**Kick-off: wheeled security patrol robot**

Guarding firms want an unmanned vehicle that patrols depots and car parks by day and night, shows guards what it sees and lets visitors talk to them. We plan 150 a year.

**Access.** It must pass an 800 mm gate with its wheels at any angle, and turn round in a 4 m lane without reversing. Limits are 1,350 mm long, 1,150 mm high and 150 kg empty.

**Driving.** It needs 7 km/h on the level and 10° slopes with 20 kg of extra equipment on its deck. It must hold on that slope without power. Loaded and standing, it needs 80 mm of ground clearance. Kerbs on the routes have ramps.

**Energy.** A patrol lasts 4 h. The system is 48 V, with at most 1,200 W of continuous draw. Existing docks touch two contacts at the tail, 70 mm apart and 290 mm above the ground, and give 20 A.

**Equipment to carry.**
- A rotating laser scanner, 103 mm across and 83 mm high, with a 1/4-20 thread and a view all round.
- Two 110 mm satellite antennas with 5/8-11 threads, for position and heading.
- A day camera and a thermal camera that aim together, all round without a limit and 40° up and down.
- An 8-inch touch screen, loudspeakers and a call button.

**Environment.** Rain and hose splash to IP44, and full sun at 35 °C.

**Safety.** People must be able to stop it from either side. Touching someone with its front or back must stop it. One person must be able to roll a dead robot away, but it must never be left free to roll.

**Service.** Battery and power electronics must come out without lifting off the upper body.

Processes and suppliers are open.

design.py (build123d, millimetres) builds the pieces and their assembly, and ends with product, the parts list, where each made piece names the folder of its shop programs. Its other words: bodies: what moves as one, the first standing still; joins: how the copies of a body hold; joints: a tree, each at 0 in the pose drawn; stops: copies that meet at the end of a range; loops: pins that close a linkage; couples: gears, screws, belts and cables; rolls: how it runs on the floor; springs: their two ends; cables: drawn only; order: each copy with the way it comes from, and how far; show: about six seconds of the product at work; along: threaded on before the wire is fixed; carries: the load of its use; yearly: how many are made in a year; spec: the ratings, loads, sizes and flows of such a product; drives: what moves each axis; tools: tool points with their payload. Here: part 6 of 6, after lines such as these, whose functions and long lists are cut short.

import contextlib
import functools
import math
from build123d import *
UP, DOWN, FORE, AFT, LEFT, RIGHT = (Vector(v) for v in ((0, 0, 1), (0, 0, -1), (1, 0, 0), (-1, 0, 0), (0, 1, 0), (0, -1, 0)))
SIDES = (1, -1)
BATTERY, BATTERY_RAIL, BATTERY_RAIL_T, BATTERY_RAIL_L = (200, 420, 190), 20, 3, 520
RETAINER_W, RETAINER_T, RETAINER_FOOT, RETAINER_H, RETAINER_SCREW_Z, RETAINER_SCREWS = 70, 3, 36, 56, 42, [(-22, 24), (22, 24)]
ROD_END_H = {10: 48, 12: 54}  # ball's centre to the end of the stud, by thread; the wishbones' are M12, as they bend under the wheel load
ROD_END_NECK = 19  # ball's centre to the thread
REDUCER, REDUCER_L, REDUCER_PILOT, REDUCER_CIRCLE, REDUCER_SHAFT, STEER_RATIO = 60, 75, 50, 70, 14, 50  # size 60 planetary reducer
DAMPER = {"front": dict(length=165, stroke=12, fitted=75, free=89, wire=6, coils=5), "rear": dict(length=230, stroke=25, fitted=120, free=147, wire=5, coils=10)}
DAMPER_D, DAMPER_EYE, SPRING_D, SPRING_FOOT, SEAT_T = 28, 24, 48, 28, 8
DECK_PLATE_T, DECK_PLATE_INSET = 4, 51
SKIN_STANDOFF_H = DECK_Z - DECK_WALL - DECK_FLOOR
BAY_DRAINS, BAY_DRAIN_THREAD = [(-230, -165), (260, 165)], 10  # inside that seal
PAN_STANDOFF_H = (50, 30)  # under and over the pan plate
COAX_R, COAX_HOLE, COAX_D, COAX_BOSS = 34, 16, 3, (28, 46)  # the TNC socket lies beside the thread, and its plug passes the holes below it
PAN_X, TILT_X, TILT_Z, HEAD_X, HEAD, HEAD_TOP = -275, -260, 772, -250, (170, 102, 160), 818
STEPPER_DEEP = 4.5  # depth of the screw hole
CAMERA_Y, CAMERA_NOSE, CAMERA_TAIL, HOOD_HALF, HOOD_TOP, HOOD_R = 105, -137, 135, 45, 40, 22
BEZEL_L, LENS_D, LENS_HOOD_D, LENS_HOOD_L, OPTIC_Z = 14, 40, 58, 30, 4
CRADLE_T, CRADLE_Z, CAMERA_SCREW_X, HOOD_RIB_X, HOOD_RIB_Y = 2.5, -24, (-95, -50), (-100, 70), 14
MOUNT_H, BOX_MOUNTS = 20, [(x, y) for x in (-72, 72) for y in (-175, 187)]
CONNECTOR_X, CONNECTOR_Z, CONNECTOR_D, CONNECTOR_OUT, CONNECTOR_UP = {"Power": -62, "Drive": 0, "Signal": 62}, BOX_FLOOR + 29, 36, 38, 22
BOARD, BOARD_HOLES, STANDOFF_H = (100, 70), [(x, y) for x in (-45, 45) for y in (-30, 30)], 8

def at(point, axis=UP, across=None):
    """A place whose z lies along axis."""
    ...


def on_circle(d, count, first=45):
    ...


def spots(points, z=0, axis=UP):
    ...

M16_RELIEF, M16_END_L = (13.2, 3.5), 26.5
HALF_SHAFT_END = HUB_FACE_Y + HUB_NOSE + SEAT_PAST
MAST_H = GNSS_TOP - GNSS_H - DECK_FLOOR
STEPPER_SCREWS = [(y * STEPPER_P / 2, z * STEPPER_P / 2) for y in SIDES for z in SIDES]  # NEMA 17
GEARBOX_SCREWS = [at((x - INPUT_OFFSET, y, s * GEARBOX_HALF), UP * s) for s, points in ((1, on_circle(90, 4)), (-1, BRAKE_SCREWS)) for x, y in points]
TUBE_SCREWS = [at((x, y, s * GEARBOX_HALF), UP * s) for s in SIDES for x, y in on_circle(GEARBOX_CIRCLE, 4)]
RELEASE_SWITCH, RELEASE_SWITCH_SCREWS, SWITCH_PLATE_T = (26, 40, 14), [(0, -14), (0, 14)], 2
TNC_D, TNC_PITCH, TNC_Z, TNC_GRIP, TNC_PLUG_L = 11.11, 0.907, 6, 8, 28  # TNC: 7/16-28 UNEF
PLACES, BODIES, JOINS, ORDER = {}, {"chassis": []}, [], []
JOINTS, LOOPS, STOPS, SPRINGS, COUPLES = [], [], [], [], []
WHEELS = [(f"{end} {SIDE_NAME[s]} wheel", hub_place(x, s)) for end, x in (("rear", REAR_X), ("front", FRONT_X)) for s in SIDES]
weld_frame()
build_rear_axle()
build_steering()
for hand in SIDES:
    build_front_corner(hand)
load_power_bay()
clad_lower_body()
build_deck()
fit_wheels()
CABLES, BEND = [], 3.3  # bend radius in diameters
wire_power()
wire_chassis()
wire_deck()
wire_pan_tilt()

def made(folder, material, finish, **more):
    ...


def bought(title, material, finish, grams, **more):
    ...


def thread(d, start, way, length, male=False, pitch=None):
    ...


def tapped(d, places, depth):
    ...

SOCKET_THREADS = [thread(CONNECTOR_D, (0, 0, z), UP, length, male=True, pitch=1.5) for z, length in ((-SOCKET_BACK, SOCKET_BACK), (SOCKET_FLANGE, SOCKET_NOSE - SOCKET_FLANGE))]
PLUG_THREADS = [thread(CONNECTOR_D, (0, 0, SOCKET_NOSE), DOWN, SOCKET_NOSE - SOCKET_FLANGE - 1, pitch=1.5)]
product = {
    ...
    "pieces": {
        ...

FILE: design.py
        "Axle plate": made("axle_plate", "mild steel S235", "black paint"),
        "Axle flange": made("axle_flange", "mild steel S235", "black paint"),
        "Half shaft": made("half_shaft", "steel C45", "blackened steel", threads=[thread(16, (0, 0, HALF_SHAFT_END + M16_RELIEF[1]), UP, M16_END_L - M16_RELIEF[1], male=True)]),
        "Rear hub": made("rear_hub", "steel C45", "zinc steel"),
        "Lateral lug": made("lateral_lug", "mild steel S235", "black paint"),
        "Lateral rod": made("lateral_rod", "aluminium 6061-T6", "aluminium"),
        "Rear spring": made("rear_spring", "spring steel", "red paint"),
        "Spring seat": made("spring_seat", "aluminium 6061-T6", "aluminium"),
        "Trailing link": made("trailing_link", "aluminium 6061-T6", "aluminium"),
        "Crank": made("crank", "structural steel S355", "zinc steel"),
        "Front spring": made("front_spring", "spring steel", "red paint"),
        "Wishbone": made("wishbone", "aluminium 6061-T6", "aluminium"),
        "Pivot sleeve": made("pivot_sleeve", "stainless steel 303", "steel"),
        "Upright": made("upright", "steel C45", "zinc steel"),
        "Stub axle": made("stub_axle", "steel C45", "blackened steel"),
        "Steering arm": made("steering_arm", "structural steel S355", "zinc steel"),
        "Front hub": made("front_hub", "steel C45", "zinc steel"),
        "Tie rod": made("tie_rod", "aluminium 6061-T6", "aluminium"),
        "Battery retainer": made("battery_retainer", "mild steel S235", "zinc steel"),
        "Tub cover": made("tub_cover", "mild steel S235", "black paint"),
        "Box": made("box", "aluminium 5052-H32", "aluminium"),
        "Socket wall": made("socket_wall", "aluminium 5052-H32", "aluminium"),
        "Box end": made("box_end", "aluminium 5052-H32", "aluminium"),
        "Fuse board": made("fuse_board", "FR4", "green"),
        "Controller board": made("controller_board", "FR4", "green"),
        "Box lid": made("box_lid", "aluminium 5052-H32", "aluminium"),
        "Left side panel": made("left_side_panel", "steel DC01", "black paint"),
        "Louvre": made("louvre", "PA12", "#303033 paint"),
        "Right side panel": made("right_side_panel", "steel DC01", "black paint"),
        "Nose panel": made("nose_panel", "steel DC01", "black paint"),
        "Bumper bar": made("bumper_bar", "mild steel S235", "black paint"),
        "Tail panel": made("tail_panel", "steel DC01", "black paint"),
        "Dock block": made("dock_block", "PA12", "black plastic"),
        "Dock contact": made("dock_contact", "copper", "nickel"),
        "Deck plate": made("deck_plate", "aluminium 5052-H32", "aluminium"),
        "Deck post": made("deck_post", "aluminium 6061-T6", "aluminium"),
        "Pan-tilt board": made("pan_tilt_board", "FR4", "green"),
        "Lidar post": made("lidar_post", "aluminium 6061-T6", "aluminium"),
        "Antenna mast": made("antenna_mast", "aluminium 6061-T6", "aluminium", threads=[thread(15.88, (0, 0, MAST_H + 4), UP, 12, male=True, pitch=2.31)]),
        "Pan plate": made("pan_plate", "aluminium 6061-T6", "aluminium"),
        "Pan housing": made("pan_housing", "aluminium 6061-T6", "white paint"),
        "Pan spindle": made("pan_spindle", "stainless steel 303", "steel"),
        "Worm wheel": made("worm_wheel", "phosphor bronze", "bronze"),
        "Worm carrier": made("worm_carrier", "aluminium 6061-T6", "aluminium"),
        "Worm": made("worm", "steel C45", "steel"),
        "Deck skin": made("deck_skin", "ABS", "#18181b paint"),
        "Antenna plate": made("antenna_plate", "aluminium 5052-H32", "aluminium"),
        "Equipment post": made("equipment_post", "stainless steel 303", "steel"),
        "Plinth": made("plinth", "ABS", "white paint"),
        "Antenna foot": made("antenna_foot", "ASA", "#18181b plastic"),
        "Console": made("console", "ABS", "#1c1d24 paint"),
        "Screen bezel": made("screen_bezel", "PA12", "#55565c paint"),
        "Left grille": made("left_grille", "PA12", "#66676b paint"),
        "Right grille": made("right_grille", "PA12", "#66676b paint"),
        "Console boss": made("console_boss", "ABS", "black plastic"),
        "Riser": made("riser", "aluminium 6061-T6", "aluminium"),
        "Pedestal": made("pedestal", "ASA", "#8b8e96 plastic"),
        "Pod": made("pod", "ASA", "#8b8e96 plastic"),
        "Lidar plate": made("lidar_plate", "aluminium 6061-T6", "#a6a9b2 paint"),
        "Lidar foot": made("lidar_foot", "aluminium 6061-T6", "black anodised aluminium"),
        "Band": made("band", "ABS", "#18181b paint"),
        "LED bracket": made("led_bracket", "aluminium 5052-H32", "aluminium"),
        "Left headlamp lens": made("left_headlamp_lens", "resin", "#b4b4ba plastic"),
        "Right headlamp lens": made("right_headlamp_lens", "resin", "#b4b4ba plastic"),
        "Ring": made("ring", "ABS", "white paint"),
        "Ring boss": made("ring_boss", "ABS", "white plastic"),
        "Head shell": made("head_shell", "aluminium 6063-T6", "#2b3040 paint"),
        "Neck hub": made("shaft_hub", "aluminium 6061-T6", "black anodised aluminium"),
        "Cheek gasket": made("cheek_gasket", "rubber EPDM", "black rubber"),
        "Left cheek": made("left_cheek", "aluminium 6061-T6", "#2b3040 paint"),
        "Tilt housing": made("tilt_housing", "aluminium 6061-T6", "black anodised aluminium"),
        "Tilt shaft": made("tilt_shaft", "stainless steel 303", "steel"),
        "Right cheek": made("right_cheek", "aluminium 6061-T6", "#2b3040 paint"),
        "Shaft hub": made("shaft_hub", "aluminium 6061-T6", "black anodised aluminium"),
        "Hub gasket": made("hub_gasket", "rubber EPDM", "black rubber"),
        "Left cradle": made("left_cradle", "aluminium 5052-H32", "aluminium"),
        "Left camera body": made("left_camera_body", "ASA", "black plastic"),
        "Left camera bezel": made("left_camera_bezel", "PA12", "black paint"),
        "Right camera bezel": made("right_camera_bezel", "PA12", "black paint"),
        "Lens hood": made("lens_hood", "aluminium 6061-T6", "black anodised aluminium"),
        "Left camera hood": made("left_camera_hood", "ASA", "white plastic"),
        "Right cradle": made("right_cradle", "aluminium 5052-H32", "aluminium"),
        "Right camera body": made("right_camera_body", "ASA", "black plastic"),
        "Right camera hood": made("right_camera_hood", "ASA", "white plastic"),
        "Hubcap": made("hubcap", "ASA", "white plastic"),
        "Cover ledge": made("cover_ledge", "mild steel S235", "black paint"),
        "Cover stop": made("cover_stop", "mild steel S235", "black paint"),
        "Switch plate": made("switch_plate", "stainless steel 304", "steel"),
        "Hub washer": made("hub_washer", "steel C45", "blackened steel"),
        "Left camera seat": made("left_camera_seat", "PA12", "#66676b paint"),
        "Right camera seat": made("right_camera_seat", "PA12", "#66676b paint"),
        "Lamp heat sink": made("lamp_heat_sink", "aluminium 6061-T6", "black anodised aluminium"),
        "Clinch nut M5": {"bought": "CLINCH M5"},
        "Rivet nut": bought("blind rivet nut M6, flat head, sheet 0.5-3, steel", "zinc steel", "zinc steel", 4.3, threads=[thread(6, (0, 0, -7.5), DOWN, 6.5)]),
        "Differential left output": bought("differential gearbox 22:1, two helical stages in oil, 160 N m peak", "steel", "steel", 800),
        "Differential right output": bought("differential gearbox 22:1, two helical stages in oil, 160 N m peak", "steel", "steel", 800),
        "Differential layshaft": bought("differential gearbox 22:1, two helical stages in oil, 160 N m peak", "steel", "steel", 500),
        "Differential input": bought("differential gearbox 22:1, two helical stages in oil, 160 N m peak", "steel", "steel", 320),
        "Differential case": bought("differential gearbox 22:1, two helical stages in oil, 160 N m peak", "aluminium A380", "aluminium", 3600, threads=[*tapped(8, TUBE_SCREWS, 15), *tapped(5, GEARBOX_SCREWS, 13)]),
        "Drive motor": bought("brushless servo motor 48 V 800 W, 2.55 N m, 3000 rpm, 80 mm flange, with 1024-line encoder", "aluminium", "black paint", 1900),
        "Drive motor rotor": bought("brushless servo motor 48 V 800 W, 2.55 N m, 3000 rpm, 80 mm flange, with 1024-line encoder", "steel", "steel", 800),
        "Drive encoder": bought("brushless servo motor 48 V 800 W, 2.55 N m, 3000 rpm, 80 mm flange, with 1024-line encoder", "aluminium", "grey paint", 150),
        "Cap screw M5x20": {"bought": "ISO4762 M5x20"},
        "Brake": bought("spring-applied brake 8 N m, 24 V, bore 19, 103 x 49.8, flange, with sealing band IP55 and spring-return hand release", "mild steel S235", "zinc steel", 1750),
        "Brake lever": bought("spring-applied brake 8 N m, 24 V, bore 19, 103 x 49.8, flange, with sealing band IP55 and spring-return hand release", "steel", "red paint", 130),
        "Brake disc": bought("spring-applied brake 8 N m, 24 V, bore 19, 103 x 49.8, flange, with sealing band IP55 and spring-return hand release", "steel", "black", 144),
        "Release switch": bought("inductive safety switch 40 x 26 x 14, range 4, 24 V, two outputs, IP67", "pa6", "yellow plastic", 30, threads=tapped(4, spots(RELEASE_SWITCH_SCREWS), 8)),
        "Cap screw M5x60": {"bought": "ISO4762 M5x60"},
        "Cap screw M8x20": {"bought": "ISO4762 M8x20"},
        "O-ring": bought("O-ring 50 x 2.5, NBR 70", "rubber NBR", "black rubber", 1),
        "Key": bought("parallel key DIN 6885 A 6 x 6 x 20", "steel C45", "steel", 5.3),
        "Shaft seal": bought("rotary shaft seal 25 x 40 x 7, type AS, nbr", "rubber", "black rubber", 11.8),
        "Axle seal": bought("rotary shaft seal 30 x 40 x 7, type AS, nbr", "rubber", "black rubber", 8),
        "Bearing 6204 outer ring": {"bought": "BEARING 6204"},
        "Bearing 6204 inner ring": {"bought": "BEARING 6204"},
        "Circlip": bought("bore circlip DIN 472 47 x 1.75, groove 49.5 x 1.85", "spring steel", "blackened steel", 7, flexible=True),
        "Wheel stud": {"bought": "ISO4017 M10x30"},
        "Lock nut M16": {"bought": "ISO7040 M16"},
        "Jam nut M10": {"bought": "ISO4035 M10"},
        "Rod end M10": bought("rod end M10, male, right-hand, bore 10, 14 kN", "zinc steel", "zinc steel", 37.1, threads=[thread(10, (0, 0, -ROD_END_H[10]), UP, ROD_END_H[10] - ROD_END_NECK, male=True)]),
        "Rod end M10 ball": bought("rod end M10, male, right-hand, bore 10, 14 kN", "bearing steel", "chrome", 16.9),
        "Spacer 10x7": bought("spacer sleeve 10.2 x 14 x 7", "steel", "zinc steel", 4.0),
        "Cap screw M10x40": {"bought": "ISO4762 M10x40"},
        "Lock nut M10": {"bought": "ISO7040 M10"},
        "Rear damper body": bought("coil-over oil damper 230 x 50 stroke, spherical eyes 10", "aluminium", "black anodised aluminium", 280, threads=[thread(DAMPER_D, (0, 0, DAMPER["rear"]["length"] - 20), DOWN, 70, male=True, pitch=1.5)]),
        "Rear damper rod": bought("coil-over oil damper 230 x 50 stroke, spherical eyes 10", "steel", "chrome", 130),
        "Rear damper ball": bought("coil-over oil damper 230 x 50 stroke, spherical eyes 10", "bearing steel", "chrome", 16.9),
        "Spacer 10x20": bought("spacer sleeve 10.2 x 14 x 20", "steel", "zinc steel", 11.3),
        "Cap screw M10x55": {"bought": "ISO4762 M10x55"},
        "Angle sensor": bought("absolute magnetic angle sensor 14 bit, 3.3 V, IP67", "aluminium", "black plastic", 25),
        "Button screw M4x8": {"bought": "ISO7380 M4x8"},
        "Steering reducer input": bought("planetary reducer size 60, 50:1, 36 N m", "steel", "steel", 120),
        "Steering reducer output": bought("planetary reducer size 60, 50:1, 36 N m", "steel", "steel", 300),
        "Steering reducer": bought("planetary reducer size 60, 50:1, 36 N m", "steel", "aluminium", 700, threads=tapped(4, spots(on_circle(REDUCER_CIRCLE, 4, 0), REDUCER_L), 12)),
        "Sensor magnet": {"bought": "MAGNET 6x2.5"},
        "Steering motor": bought("brushless servo motor 48 V 200 W, 0.64 N m, 3000 rpm, 60 mm flange, with encoder", "aluminium", "black paint", 700),
        "Steering motor rotor": bought("brushless servo motor 48 V 200 W, 0.64 N m, 3000 rpm, 60 mm flange, with encoder", "steel", "steel", 280),
        "Steering encoder": bought("brushless servo motor 48 V 200 W, 0.64 N m, 3000 rpm, 60 mm flange, with encoder", "aluminium", "grey paint", 90),
        "Cap screw M4x20": {"bought": "ISO4762 M4x20"},
        "Cap screw M5x14": {"bought": "ISO4762 M5x14"},
        "Set screw M6x12": {"bought": "ISO4026 M6x12"},
        "Front damper body": bought("coil-over oil damper 165 x 24 stroke, spherical eyes 10", "aluminium", "black anodised aluminium", 190, threads=[thread(DAMPER_D, (0, 0, DAMPER["front"]["length"] - 20), DOWN, 70, male=True, pitch=1.5)]),
        "Front damper rod": bought("coil-over oil damper 165 x 24 stroke, spherical eyes 10", "steel", "chrome", 130),
        "Front damper ball": bought("coil-over oil damper 165 x 24 stroke, spherical eyes 10", "bearing steel", "chrome", 16.9),
        "Spacer 10x38": bought("spacer sleeve 10.2 x 14 x 38", "steel", "zinc steel", 21.5),
        "Cap screw M10x120": {"bought": "ISO4762 M10x120"},
        "Bush": bought("flanged composite bush 14 x 16 x 12, flange 22", "mild steel strip with sintered bronze and PTFE lining", "bronze", 5.6),
        "Jam nut M12": {"bought": "ISO4035 M12"},
        "Rod end M12": bought("heavy-duty rod end, M12 male shank, right-hand, bore 10, heat-treated 42CrMo4", "alloy steel 42CrMo4", "zinc steel", 51, threads=[thread(12, (0, 0, -ROD_END_H[12]), UP, ROD_END_H[12] - ROD_END_NECK, male=True)]),
        "Rod end M12 ball": bought("heavy-duty rod end, M12 male shank, right-hand, bore 10, heat-treated 42CrMo4", "bearing steel", "chrome", 16.9),
        "Spacer 20x11": bought("bearing spacer sleeve 20 x 26 x 11", "steel", "steel", 18),
        "Bearing 6004 outer ring": {"bought": "BEARING 6004"},
        "Bearing 6004 inner ring": {"bought": "BEARING 6004"},
        "Spacer 20x28": bought("bearing spacer sleeve 20 x 26 x 28", "steel", "steel", 47),
        "Spacer 10x14": bought("spacer sleeve 10.2 x 14 x 14", "steel", "zinc steel", 7.9),
        "Cap screw M10x35": {"bought": "ISO4762 M10x35"},
        "Cap screw M10x45": {"bought": "ISO4762 M10x45"},
        "Cap screw M10x50": {"bought": "ISO4762 M10x50"},
        "Battery": bought("LiFePO4 battery pack 48 V 40 Ah, IP67, with two handles, BMS protection with a CAN port for state of charge, thermistor, 60 A fuse, and a 20 A fuse on its charge port", "steel", "blue paint", 20000, threads=tapped(6, [at((0, s * BATTERY[1] / 2, RETAINER_SCREW_Z - BATTERY_RAIL_T), LEFT * s) for s in SIDES], 12)),
        "Button screw M6x12": {"bought": "ISO7380 M6x12"},
        "Button screw M5x8": {"bought": "ISO7380 M5x8"},
        "Battery grommet": bought("rubber grommet for a 12 mm hole, 12 x 8, 2 mm panel", "rubber", "black rubber", 0.8, flexible=True),
        "Rubber mount": bought("rubber buffer mount 20 x 20 M6, two tapped holes, bonded steel ends", "rubber", "black rubber", 17, threads=tapped(6, [at((0, 0, MOUNT_H)), at((0, 0, 0), DOWN)], 7)),
        "Button screw M6x8": {"bought": "ISO7380 M6x8"},
        "Clinch nut M4": {"bought": "CLINCH M4"},
        "Clinch nut M3": {"bought": "CLINCH M3"},
        "Power socket": bought("round panel socket M36 with face seal, keyed, IP67, 6 contacts of 60 A and 6 of 20 A", "aluminium", "nickel", 60, threads=SOCKET_THREADS),
        "Drive socket": bought("round panel socket M36 with face seal, keyed, IP67, 31 contacts of 13 A", "aluminium", "nickel", 60, threads=SOCKET_THREADS),
        "Signal socket": bought("round panel socket M36 with face seal, keyed, IP67, 61 contacts of 5 A", "aluminium", "nickel", 60, threads=SOCKET_THREADS),
        "Panel nut M36": bought("thin lock nut M36 x 1.5", "brass", "nickel", 22, threads=[thread(CONNECTOR_D, (0, 0, 0), UP, 7, pitch=1.5)]),
        "Drive amplifier": bought("servo driver 48 V, 25 A, 60 A peak, CAN, with two-channel safe torque off and a 24 V logic supply input", "aluminium", "black paint", 750),
        "Button screw M4x6": {"bought": "ISO7380 M4x6"},
        "Steering amplifier": bought("servo driver 48 V, 7 A, 20 A peak, CAN, with two-channel safe torque off and a 24 V logic supply input", "aluminium", "black paint", 380),
        "Converter 24 V": bought("DC-DC converter 48 V to 24 V 10 A, potted", "aluminium", "aluminium", 300),
        "Converter 12 V": bought("DC-DC converter 48 V to 12 V 15 A, potted", "aluminium", "aluminium", 300),
        "Contactor": bought("DC contactor 48 V 80 A with mirror contact, coil 24 V", "aluminium", "grey plastic", 220),
        "Safety relay": bought("configurable two-channel safety relay 24 V with speed and direction monitor, manual reset, contactor feedback, 16 inputs, 6 outputs of 6 A", "aluminium", "yellow plastic", 210),
        "Charge guard": bought("ideal-diode module 60 V with two separate inputs, each with its own diode, fuse (10 A and 20 A) and opto-coupled signal", "aluminium", "aluminium", 70),
        "Fuse block": bought("blade fuse block with two feeds and five ways, fuses of 2, 3, 3, 3 and 10 A", "pa6", "black plastic", 50),
        "Branch fuse": bought("stud fuse holder with a 10 A 58 V fuse", "pa6", "black plastic", 35),
        "Board standoff": bought("hexagon standoff M3 x 8, male-female", "brass", "brass", 1.6, threads=[thread(3, (0, 0, STANDOFF_H), DOWN, 7), thread(3, (0, 0, 0), DOWN, 4, male=True)]),
        "Button screw M3x6": {"bought": "ISO7380 M3x6"},
        "Lid seal": bought("self-adhesive closed-cell foam tape 14 x 3", "foam", "black foam", 8),
        "Power plug": bought("round plug M36 with screw ring and angled hood, keyed, IP67, 6 contacts of 60 A and 6 of 20 A", "aluminium", "black plastic", 110, threads=PLUG_THREADS),
        "Drive plug": bought("round plug M36 with screw ring and angled hood, keyed, IP67, 31 contacts of 13 A", "aluminium", "black plastic", 110, threads=PLUG_THREADS),
        "Signal plug": bought("round plug M36 with screw ring and angled hood, keyed, IP67, 61 contacts of 5 A", "aluminium", "black plastic", 110, threads=PLUG_THREADS),
        "Tapping screw 3.5x9.5": {"bought": "TAPPING 3.5x9.5"},
        "Side marker": bought("amber reflector 46 x 18, self-adhesive", "acrylic", "#f0cf94 plastic", 4),
        "Bay seal": bought("self-adhesive closed-cell foam sheet 12 thick, cut to 220 x 210", "foam", "black foam", 60),
        "Black screw M5x6": {"bought": "ISO7380 M5x6", "finish": "blackened steel"},
        "Ultrasonic probe": bought("ultrasonic range probe M22, 12 V, IP67", "pa6", "black plastic", 18, threads=[thread(22, (0, 0, 0), DOWN, 14, male=True, pitch=1)]),
        "Panel nut M22": bought("thin lock nut M22 x 1", "brass", "nickel", 5, threads=[thread(22, (0, 0, 0), UP, 3.5, pitch=1)]),
        "Black screw M6x20": {"bought": "ISO7380 M6x20", "finish": "blackened steel"},
        "Safety edge": bought("pressure-sensitive safety edge 35 x 28 for C-rail, 2 NC, straight, 445 long", "rubber EPDM", "#2c2c2e rubber", 300),
        "Wing edge": bought("pressure-sensitive safety edge 35 x 28 for C-rail, 2 NC, straight, 55 long, with end cap", "rubber EPDM", "#2c2c2e rubber", 40),
        "Edge corner": bought("moulded plug-in corner for 35 x 28 edge profile, 40 degrees", "rubber EPDM", "#2c2c2e rubber", 40),
        "Edge rail": bought("aluminium C-rail 25 x 9, 445 long, drilled", "aluminium", "aluminium", 98),
        "Wing rail": bought("aluminium C-rail 25 x 9, 55 long, drilled", "aluminium", "aluminium", 12),
        "Cap screw M8x40": {"bought": "ISO4762 M8x40"},
        "Main switch": bought("battery isolator switch 48 V 100 A", "pa6", "red plastic", 110, threads=[thread(22, (0, 0, 0), DOWN, 14, male=True, pitch=1)]),
        "Charge socket": bought("charge socket 48 V 10 A with cap and two pilot contacts that its plug bridges, IP67", "zinc", "nickel", 45, threads=[thread(22, (0, 0, 0), DOWN, 14, male=True, pitch=1)]),
        "Reset button": bought("stainless push button 16 mm, momentary, 3 A, IP67", "stainless steel 304", "steel", 16, threads=[thread(16, (0, 0, 0), DOWN, 15, male=True, pitch=1)]),
        "Nylon washer": bought("nylon washer 4.3 x 14 x 1", "pa6", "white plastic", 0.2),
        "Terminal sleeve": bought("spacer sleeve 5.3 x 10 x 12.5, nickel-plated brass", "brass", "nickel", 6),
        "Cable lug": bought("ring terminal DIN 46234 5-6, tinned copper", "copper", "nickel", 1.5),
        "Conical washer": bought("conical spring washer DIN 6796, 5.3 x 11 x 1.2, pressed flat", "spring steel", "zinc steel", 0.7),
        "Button screw M4x12": {"bought": "ISO7380 M4x12"},
        "Bumper stay": bought("spacer sleeve 8.4 x 25 x 30", "aluminium", "black anodised aluminium", 35),
        "Cap screw M8x70": {"bought": "ISO4762 M8x70"},
        "Deck grommet": bought("rubber grommet, blind, for a 40 mm hole, 40 x 32, 4 mm panel", "rubber", "black rubber", 7, flexible=True),
        "Wire grommet": bought("rubber grommet for an 8 mm hole, 8 x 5, 4 mm panel", "rubber", "black rubber", 0.8, flexible=True),
        "Computer": bought("fanless computer 12 V 45 W with CAN, Ethernet and 12 V outlets that are each fused at 3 A", "aluminium", "dark grey paint", 1300),
        "Router": bought("cellular and Wi-Fi router 12 V 10 W with four-port PoE switch", "aluminium", "dark grey paint", 220),
        "Satellite receiver": bought("two-antenna RTK receiver with inertial unit, 12 V 3 W", "aluminium", "red paint", 130),
        "Audio amplifier": bought("audio amplifier 12 V, 2 x 5 W", "aluminium", "aluminium", 110),
        "Fan": bought("axial fan 80 x 80 x 25, 12 V 2.2 W, 64 m3/h, ball bearings, with speed signal", "PBT-GF30", "black plastic", 44),
        "Fan rotor": bought("axial fan 80 x 80 x 25, 12 V 2.2 W, 64 m3/h, ball bearings, with speed signal", "PBT-GF30", "black plastic", 30),
        "Air filter": bought("air filter for an 80 mm opening, with guard and washable mat, IP54", "pa6", "black plastic", 16),
        "Filter mat": bought("air filter for an 80 mm opening, with guard and washable mat, IP54", "foam", "black foam", 1.2),
        "Button screw M4x40": {"bought": "ISO7380 M4x40"},
        "Lock nut M4": {"bought": "ISO10511 M4"},
        "Cap screw M6x20": {"bought": "ISO4762 M6x20"},
        "Cap screw M12x20": {"bought": "ISO4762 M12x20"},
        "Slip ring": bought("flanged slip ring 22 mm, IP65, 24 circuits of 2 A with two Ethernet channels", "aluminium", "black anodised aluminium", 45),
        "Slip ring rotor": bought("flanged slip ring 22 mm, IP65, 24 circuits of 2 A with two Ethernet channels", "pa6", "black plastic", 25),
        "Pan standoff": bought("hexagon standoff M4 x 50", "steel", "zinc steel", 19, threads=tapped(4, [at((0, 0, PAN_STANDOFF_H[0])), at((0, 0, 0), DOWN)], 10)),
        "Button screw M4x10": {"bought": "ISO7380 M4x10"},
        "Bearing 6805 outer ring": {"bought": "BEARING 6805"},
        "Bearing 6805 inner ring": {"bought": "BEARING 6805"},
        "Set screw M5x6": {"bought": "ISO4026 M5x6"},
        "Home magnet": {"bought": "MAGNET 4x2"},
        "Hall switch": bought("Hall switch 3.3 V with mounting tab", "pa6", "black plastic", 4),
        "Button screw M3x12": {"bought": "ISO7380 M3x12"},
        "Bearing 626 outer ring": {"bought": "BEARING 626"},
        "Bearing 626 inner ring": {"bought": "BEARING 626"},
        "Lock nut M5": {"bought": "ISO7040 M5"},
        "Keeper washer": bought("large washer ISO 7093 4.3 x 12 x 1", "steel", "zinc steel", 0.8),
        "Stepper caps": bought("NEMA stepper motor 17, 42 x 40, D shaft 5, 0.42 N m", "die-cast aluminium", "aluminium", 53.2, threads=tapped(3, spots(STEPPER_SCREWS), STEPPER_DEEP)),
        "Stepper stator": bought("NEMA stepper motor 17, 42 x 40, D shaft 5, 0.42 N m", "laminated steel", "black paint", 222.6),
        "Stepper leads": bought("NEMA stepper motor 17, 42 x 40, D shaft 5, 0.42 N m", "copper wire in pvc", "red plastic", 0.23),
        "Stepper shaft": bought("NEMA stepper motor 17, 42 x 40, D shaft 5, 0.42 N m", "stainless steel 303", "ground steel", 4.1),
        "Cap screw M3x10": {"bought": "ISO4762 M3x10"},
        "Set screw M4x4": {"bought": "ISO4026 M4x4"},
        "Carrier dowel": {"bought": "ISO2338 5x12"},
        "Plinth standoff": bought("hexagon standoff M4 x 30, male-female", "steel", "zinc steel", 13, threads=[thread(4, (0, 0, PAN_STANDOFF_H[1]), DOWN, 10), thread(4, (0, 0, 0), DOWN, 12, male=True)]),
        "Drain plug": bought("breather drain plug M10 with a sintered filter, IP66", "brass", "nickel", 7, threads=[thread(BAY_DRAIN_THREAD, (0, 0, 0), DOWN, DECK_PLATE_T, male=True)]),
        "Skin standoff": bought("hexagon standoff M4 x 55", "aluminium", "aluminium", 7.5, threads=tapped(4, [at((0, 0, SKIN_STANDOFF_H)), at((0, 0, 0), DOWN)], 10)),
        "Deck seal": bought("self-adhesive closed-cell foam tape 8 x 6", "foam", "black foam", 16),
        "Console seal": bought("self-adhesive closed-cell foam tape 8 x 6", "foam", "black foam", 8),

        "Rod antenna": bought("glass-fibre rod antenna 14 x 225, bulkhead mount", "glass fibre", "#d2d2d2 plastic", 60, threads=[thread(12, (0, 0, 0), DOWN, 14, male=True, pitch=1)]),
        "Panel nut M12": bought("thin lock nut M12 x 1", "brass", "nickel", 3, threads=[thread(12, (0, 0, 0), UP, 3.5, pitch=1)]),
        "Black screw M4x10": {"bought": "ISO7380 M4x10", "finish": "blackened steel"},
        "Plinth grommet": bought("rubber grommet for a 54 mm hole, 54 x 47, 2.5 mm panel", "rubber", "black rubber", 7, flexible=True),
        "Equipment grommet": bought("rubber grommet for a 22 mm hole, 22 x 15, 3 mm panel", "rubber", "black rubber", 2.4, flexible=True),
        "Satellite antenna": bought("survey GNSS antenna 110 mm, 5/8-11, TNC socket", "ASA", "white plastic", 260, threads=[thread(15.88, (0, 0, 0), UP, 18, pitch=2.31), thread(TNC_D, (COAX_R, 0, TNC_Z), UP, 10, male=True, pitch=TNC_PITCH)]),
        "Coax grommet": bought("split rubber grommet for a 16 mm hole, 16 x 3, 2.5 mm panel", "rubber", "black rubber", 1.5, flexible=True),
        "Coax plug": bought("TNC plug, straight, IP67", "brass", "nickel", 13, threads=[thread(TNC_D, (0, 0, 0), UP, TNC_GRIP, pitch=TNC_PITCH)]),
        "Screen gasket": bought("self-adhesive closed-cell foam tape 8 x 1.5", "foam", "black foam", 1),
        "Screen": bought("touch screen 8 inch, 12 V 5 W, sunlight readable", "glass", "#14151a plastic", 260),
        "Call button": bought("stainless push button 16 mm, momentary, 3 A", "stainless steel 304", "steel", 16, threads=[thread(16, (0, 0, 0), DOWN, 15, male=True, pitch=1)]),
        "Panel nut M16": bought("thin lock nut M16 x 1", "brass", "nickel", 4, threads=[thread(16, (0, 0, 0), UP, 3.5, pitch=1)]),
        "Speaker": bought("waterproof loudspeaker 52 x 52 x 32, 8 ohm, 5 W", "steel", "black plastic", 110),
        "Roof grommet": bought("rubber grommet, blind, for a 40 mm hole, 40 x 32, 2.5 mm panel", "rubber", "black rubber", 6, flexible=True),
        "Pedestal seal": bought("self-adhesive closed-cell foam tape 8 x 3", "foam", "black foam", 2),
        "Lead grommet": bought("split rubber grommet for a 20 mm hole, 20 x 5, 2.5 mm panel", "rubber", "black rubber", 2.5, flexible=True),
        "Side camera": bought("wide-angle camera module with two infrared lamps, 56 x 24 x 30, IP67, PoE 3 W", "aluminium", "#15151a plastic", 55),
        "Dowel": {"bought": "ISO2338 4x26"},
        "Lidar": bought("16-channel lidar 103 mm with brushless scan motor, 12 V 10 W, 10 Hz, IP67", "aluminium", "#15151a plastic", 560, threads=[thread(6.35, (0, 0, 0), UP, 9, pitch=1.27)]),
        "Lidar rotor": bought("16-channel lidar 103 mm with brushless scan motor, 12 V 10 W, 10 Hz, IP67", "aluminium", "aluminium", 310),
        "Lidar screw": bought("socket cap screw 1/4-20 x 1 1/8", "stainless steel 304", "steel", 9, threads=[thread(6.35, (0, 0, 0), DOWN, 28.6, male=True, pitch=1.27)]),
        "Cap screw M6x150": {"bought": "ISO4762 M6x150"},
        "Strobe pad": bought("double-sided closed-cell foam pad 114 x 17 x 1.5, sold with the lamp", "foam", "black foam", 0.5),
        "Blue strobe": bought("LED strobe lamp 114 x 17, blue, 12 V 3 W", "PC", "#6c62f0 plastic", 28),
        "Red strobe": bought("LED strobe lamp 114 x 17, red, clear lens, 12 V 3 W", "PC", "#f0ccd4 plastic", 28),
        "Headlamp LED": bought("LED spot module 12 mm, white, 12 V 1.5 W", "aluminium", "aluminium", 4),
        "Insert M5": {"bought": "INSERT M5x10"},
        "Stop button": bought("low-profile emergency stop button 16 mm, 30 mm head, twist release, 2 NC", "pa6", "grey plastic", 14, threads=[thread(16, (0, 0, 0), DOWN, 12, male=True, pitch=1)]),
        "Stop button head": bought("low-profile emergency stop button 16 mm, 30 mm head, twist release, 2 NC", "pa6", "#c8414f plastic", 7),
        "Microphone": bought("electret microphone 9.7 x 4.5, waterproof", "aluminium", "grey", 0.8),
        "Button screw M5x16": {"bought": "ISO7380 M5x16"},
        "Cap screw M4x16": {"bought": "ISO4762 M4x16"},
        "Window bush": bought("nylon cable bush for a 14 mm hole, bore 12", "pa6", "black plastic", 0.3),
        "Stop pin": {"bought": "ISO2338 6x24"},
        "Black screw M4x16": {"bought": "ISO7380 M4x16", "finish": "blackened steel"},
        "Spring washer": bought("wave spring washer 25.2 x 29 x 0.4, 2.2 high when free", "spring steel", "blackened steel", 0.4, flexible=True),
        "Set screw M5x10": {"bought": "ISO4026 M5x10"},
        "Thermal camera": bought("thermal camera 640 x 512 with 35 mm lens, PoE 3 W, lead with a flat 8-way 1.25 mm plug", "aluminium", "black paint", 240, threads=tapped(4, spots([(x, 0) for x in CAMERA_SCREW_X], CRADLE_Z, DOWN), 11)),
        "Thermal window": bought("germanium window 35.8 x 2", "germanium", "#30303a glass", 11),
        "Zoom camera": bought("25x zoom camera block, PoE 5 W, lead with a flat 8-way 1.25 mm plug", "aluminium", "black paint", 290, threads=tapped(4, spots([(x, 0) for x in CAMERA_SCREW_X], CRADLE_Z, DOWN), 11)),
        "Camera window": bought("coated glass window 46 x 3", "glass", "clear", 12),
        "Bezel seal": bought("O-ring 78 x 2.5, EPDM 70", "rubber EPDM", "black rubber", 1.4),
        "Cap screw M8x45": {"bought": "ISO4762 M8x45"},
        "Rim": bought("wheel with pneumatic tyre 90/65-8 on a steel rim, 4 x 100, 120 kg", "steel", "black paint", 1500),
        "Tyre": bought("wheel with pneumatic tyre 90/65-8 on a steel rim, 4 x 100, 120 kg", "rubber", "#2a282a rubber", 1400),
        "Wheel nut": {"bought": "ISO7040 M10"},
    },
    "bodies": BODIES,
    "joins": JOINS,
    "joints": JOINTS,
    "loops": LOOPS,
    "stops": STOPS,
    "springs": SPRINGS,
    "couples": COUPLES,
    "drives": [
        # 2.55 N m x 22 x 0.93; a 10 degree slope takes 41. The one motor drives both rear wheels, and is listed on the left one
        {"joint": "rear left wheel", "by": ["Drive motor-1", "Drive motor rotor-1"], "rated": 52, "peak": 150, "speed": 810, "brake": True},
        # 0.64 N m x 50 x 0.9; the amplifier limits the peak to what the reducer bears
        {"joint": "steering", "by": ["Steering motor-1", "Steering motor rotor-1"], "rated": 29, "peak": 36, "speed": 60},
        # half of 0.42 N m x 60 x 0.35; the worms lock themselves
        {"joint": "pan", "by": ["Stepper caps-1", "Stepper shaft-1"], "rated": 4, "peak": 6, "speed": 60},
        {"joint": "tilt", "by": ["Stepper caps-2", "Stepper shaft-2"], "rated": 4, "peak": 6, "speed": 30},
        # the lidar's own scan motor; its torques are estimates
        {"joint": "lidar", "by": ["Lidar-1", "Lidar rotor-1"], "rated": 0.02, "peak": 0.05, "speed": 3600},
    ],
    "rolls": {"along": FORE, "wheels": [[body, f"Tyre-{k}"] for k, (body, _) in enumerate(WHEELS, 1)]},
    "tools": [{"on": "Zoom camera-1", "at": [TILT_X + CAMERA_NOSE, -CAMERA_Y, TILT_Z + OPTIC_Z], "payload_kg": 0}],
    # 48 V, 60 A fuse in the battery: main switch, contactor, drive amplifier (60 A peak), steering amplifier (20 A peak).
    # 48 V ahead of the contactor: the 10 A branch fuse at the tap, then the fuse board with its suppressor, 5 A to each converter, and the precharge path.
    # Precharge: a contact of the safety relay closes the fuse board's relay, whose 47 ohm fill the amplifiers' 3 mF at 1.1 A at most. The contactor follows 1 s later, and only if the drive amplifier reports its link full.
    # Charge socket (10 A) and dock contacts (20 A) each have a diode and a fuse of their own in the charge guard, so neither the battery nor the other inlet makes them live.
    # The controller board reads state of charge and current from the battery by CAN, and from the charge guard which inlet has a charger on it.
    # 24 V, 10 A, through the fuse block: 2 A to the safety relay, and through it the contactor's coil and the brake; 3 A through the safety relay to the pan-tilt board;
    # 3 A, never switched, to the logic and encoders of both amplifiers, so that the safety relay still sees the speed after a stop.
    # 12 V, 15 A, through the fuse block: 3 A to the controller board with lamps and probes; 10 A to the computer, and from its fused outlets router (PoE to four cameras), receiver, screen, audio amplifier, lidar and fan, whose speed it watches.
    # Drive motor, encoder and brake: drive amplifier, which passes the encoder on to the safety relay. Steering motor and encoder: steering amplifier.
    # Angle sensor, four probes and eight lamps: controller board. Both steppers and their Hall switches: pan-tilt board, the tilt's through the slip ring.
    # Stop buttons, safety edges and the brake's release switch, two channels each, open the safety relay; so does a plug in the charge socket, by its pilot contacts.
    # Then both amplifiers' safe torque off acts, contactor, precharge and pan-tilt supply drop, and the brake closes by its springs. The relay stays open until the contactor's mirror contact shows that it has opened.
    # After a stop button or the release lever only the reset button closes it. After an edge it closes again at standstill, for travel away from that edge at 0.3 m/s at most; reversing is never faster.
    # Without power the brake is let off by its lever under the tail, only for as long as that is held.
    "cables": CABLES,
    "order": ORDER,
    "show": [
        {"move": {"roll": 500, "lidar": 720}, "seconds": 1.5},
        {"move": {"roll": 750, "steering": 28, "pan": 110, "tilt": 25, "lidar": 1440}, "seconds": 1.5},
        {"move": {"roll": 1000, "steering": -28, "pan": -110, "tilt": -20, "lidar": 2160}, "seconds": 2},
        {"light": True, "seconds": 0.5},
        {"move": {"roll": 1100, "steering": 0, "pan": 0, "tilt": 0, "lidar": 2880}, "seconds": 1},
    ],
    "carries": [{"on": ["Deck plate-1"], "newtons": 200}],
    "spec": {"size": [1220, 604, 1014], "grams": 130000, "volts": 48, "watts": 1200, "ip": 44},
}
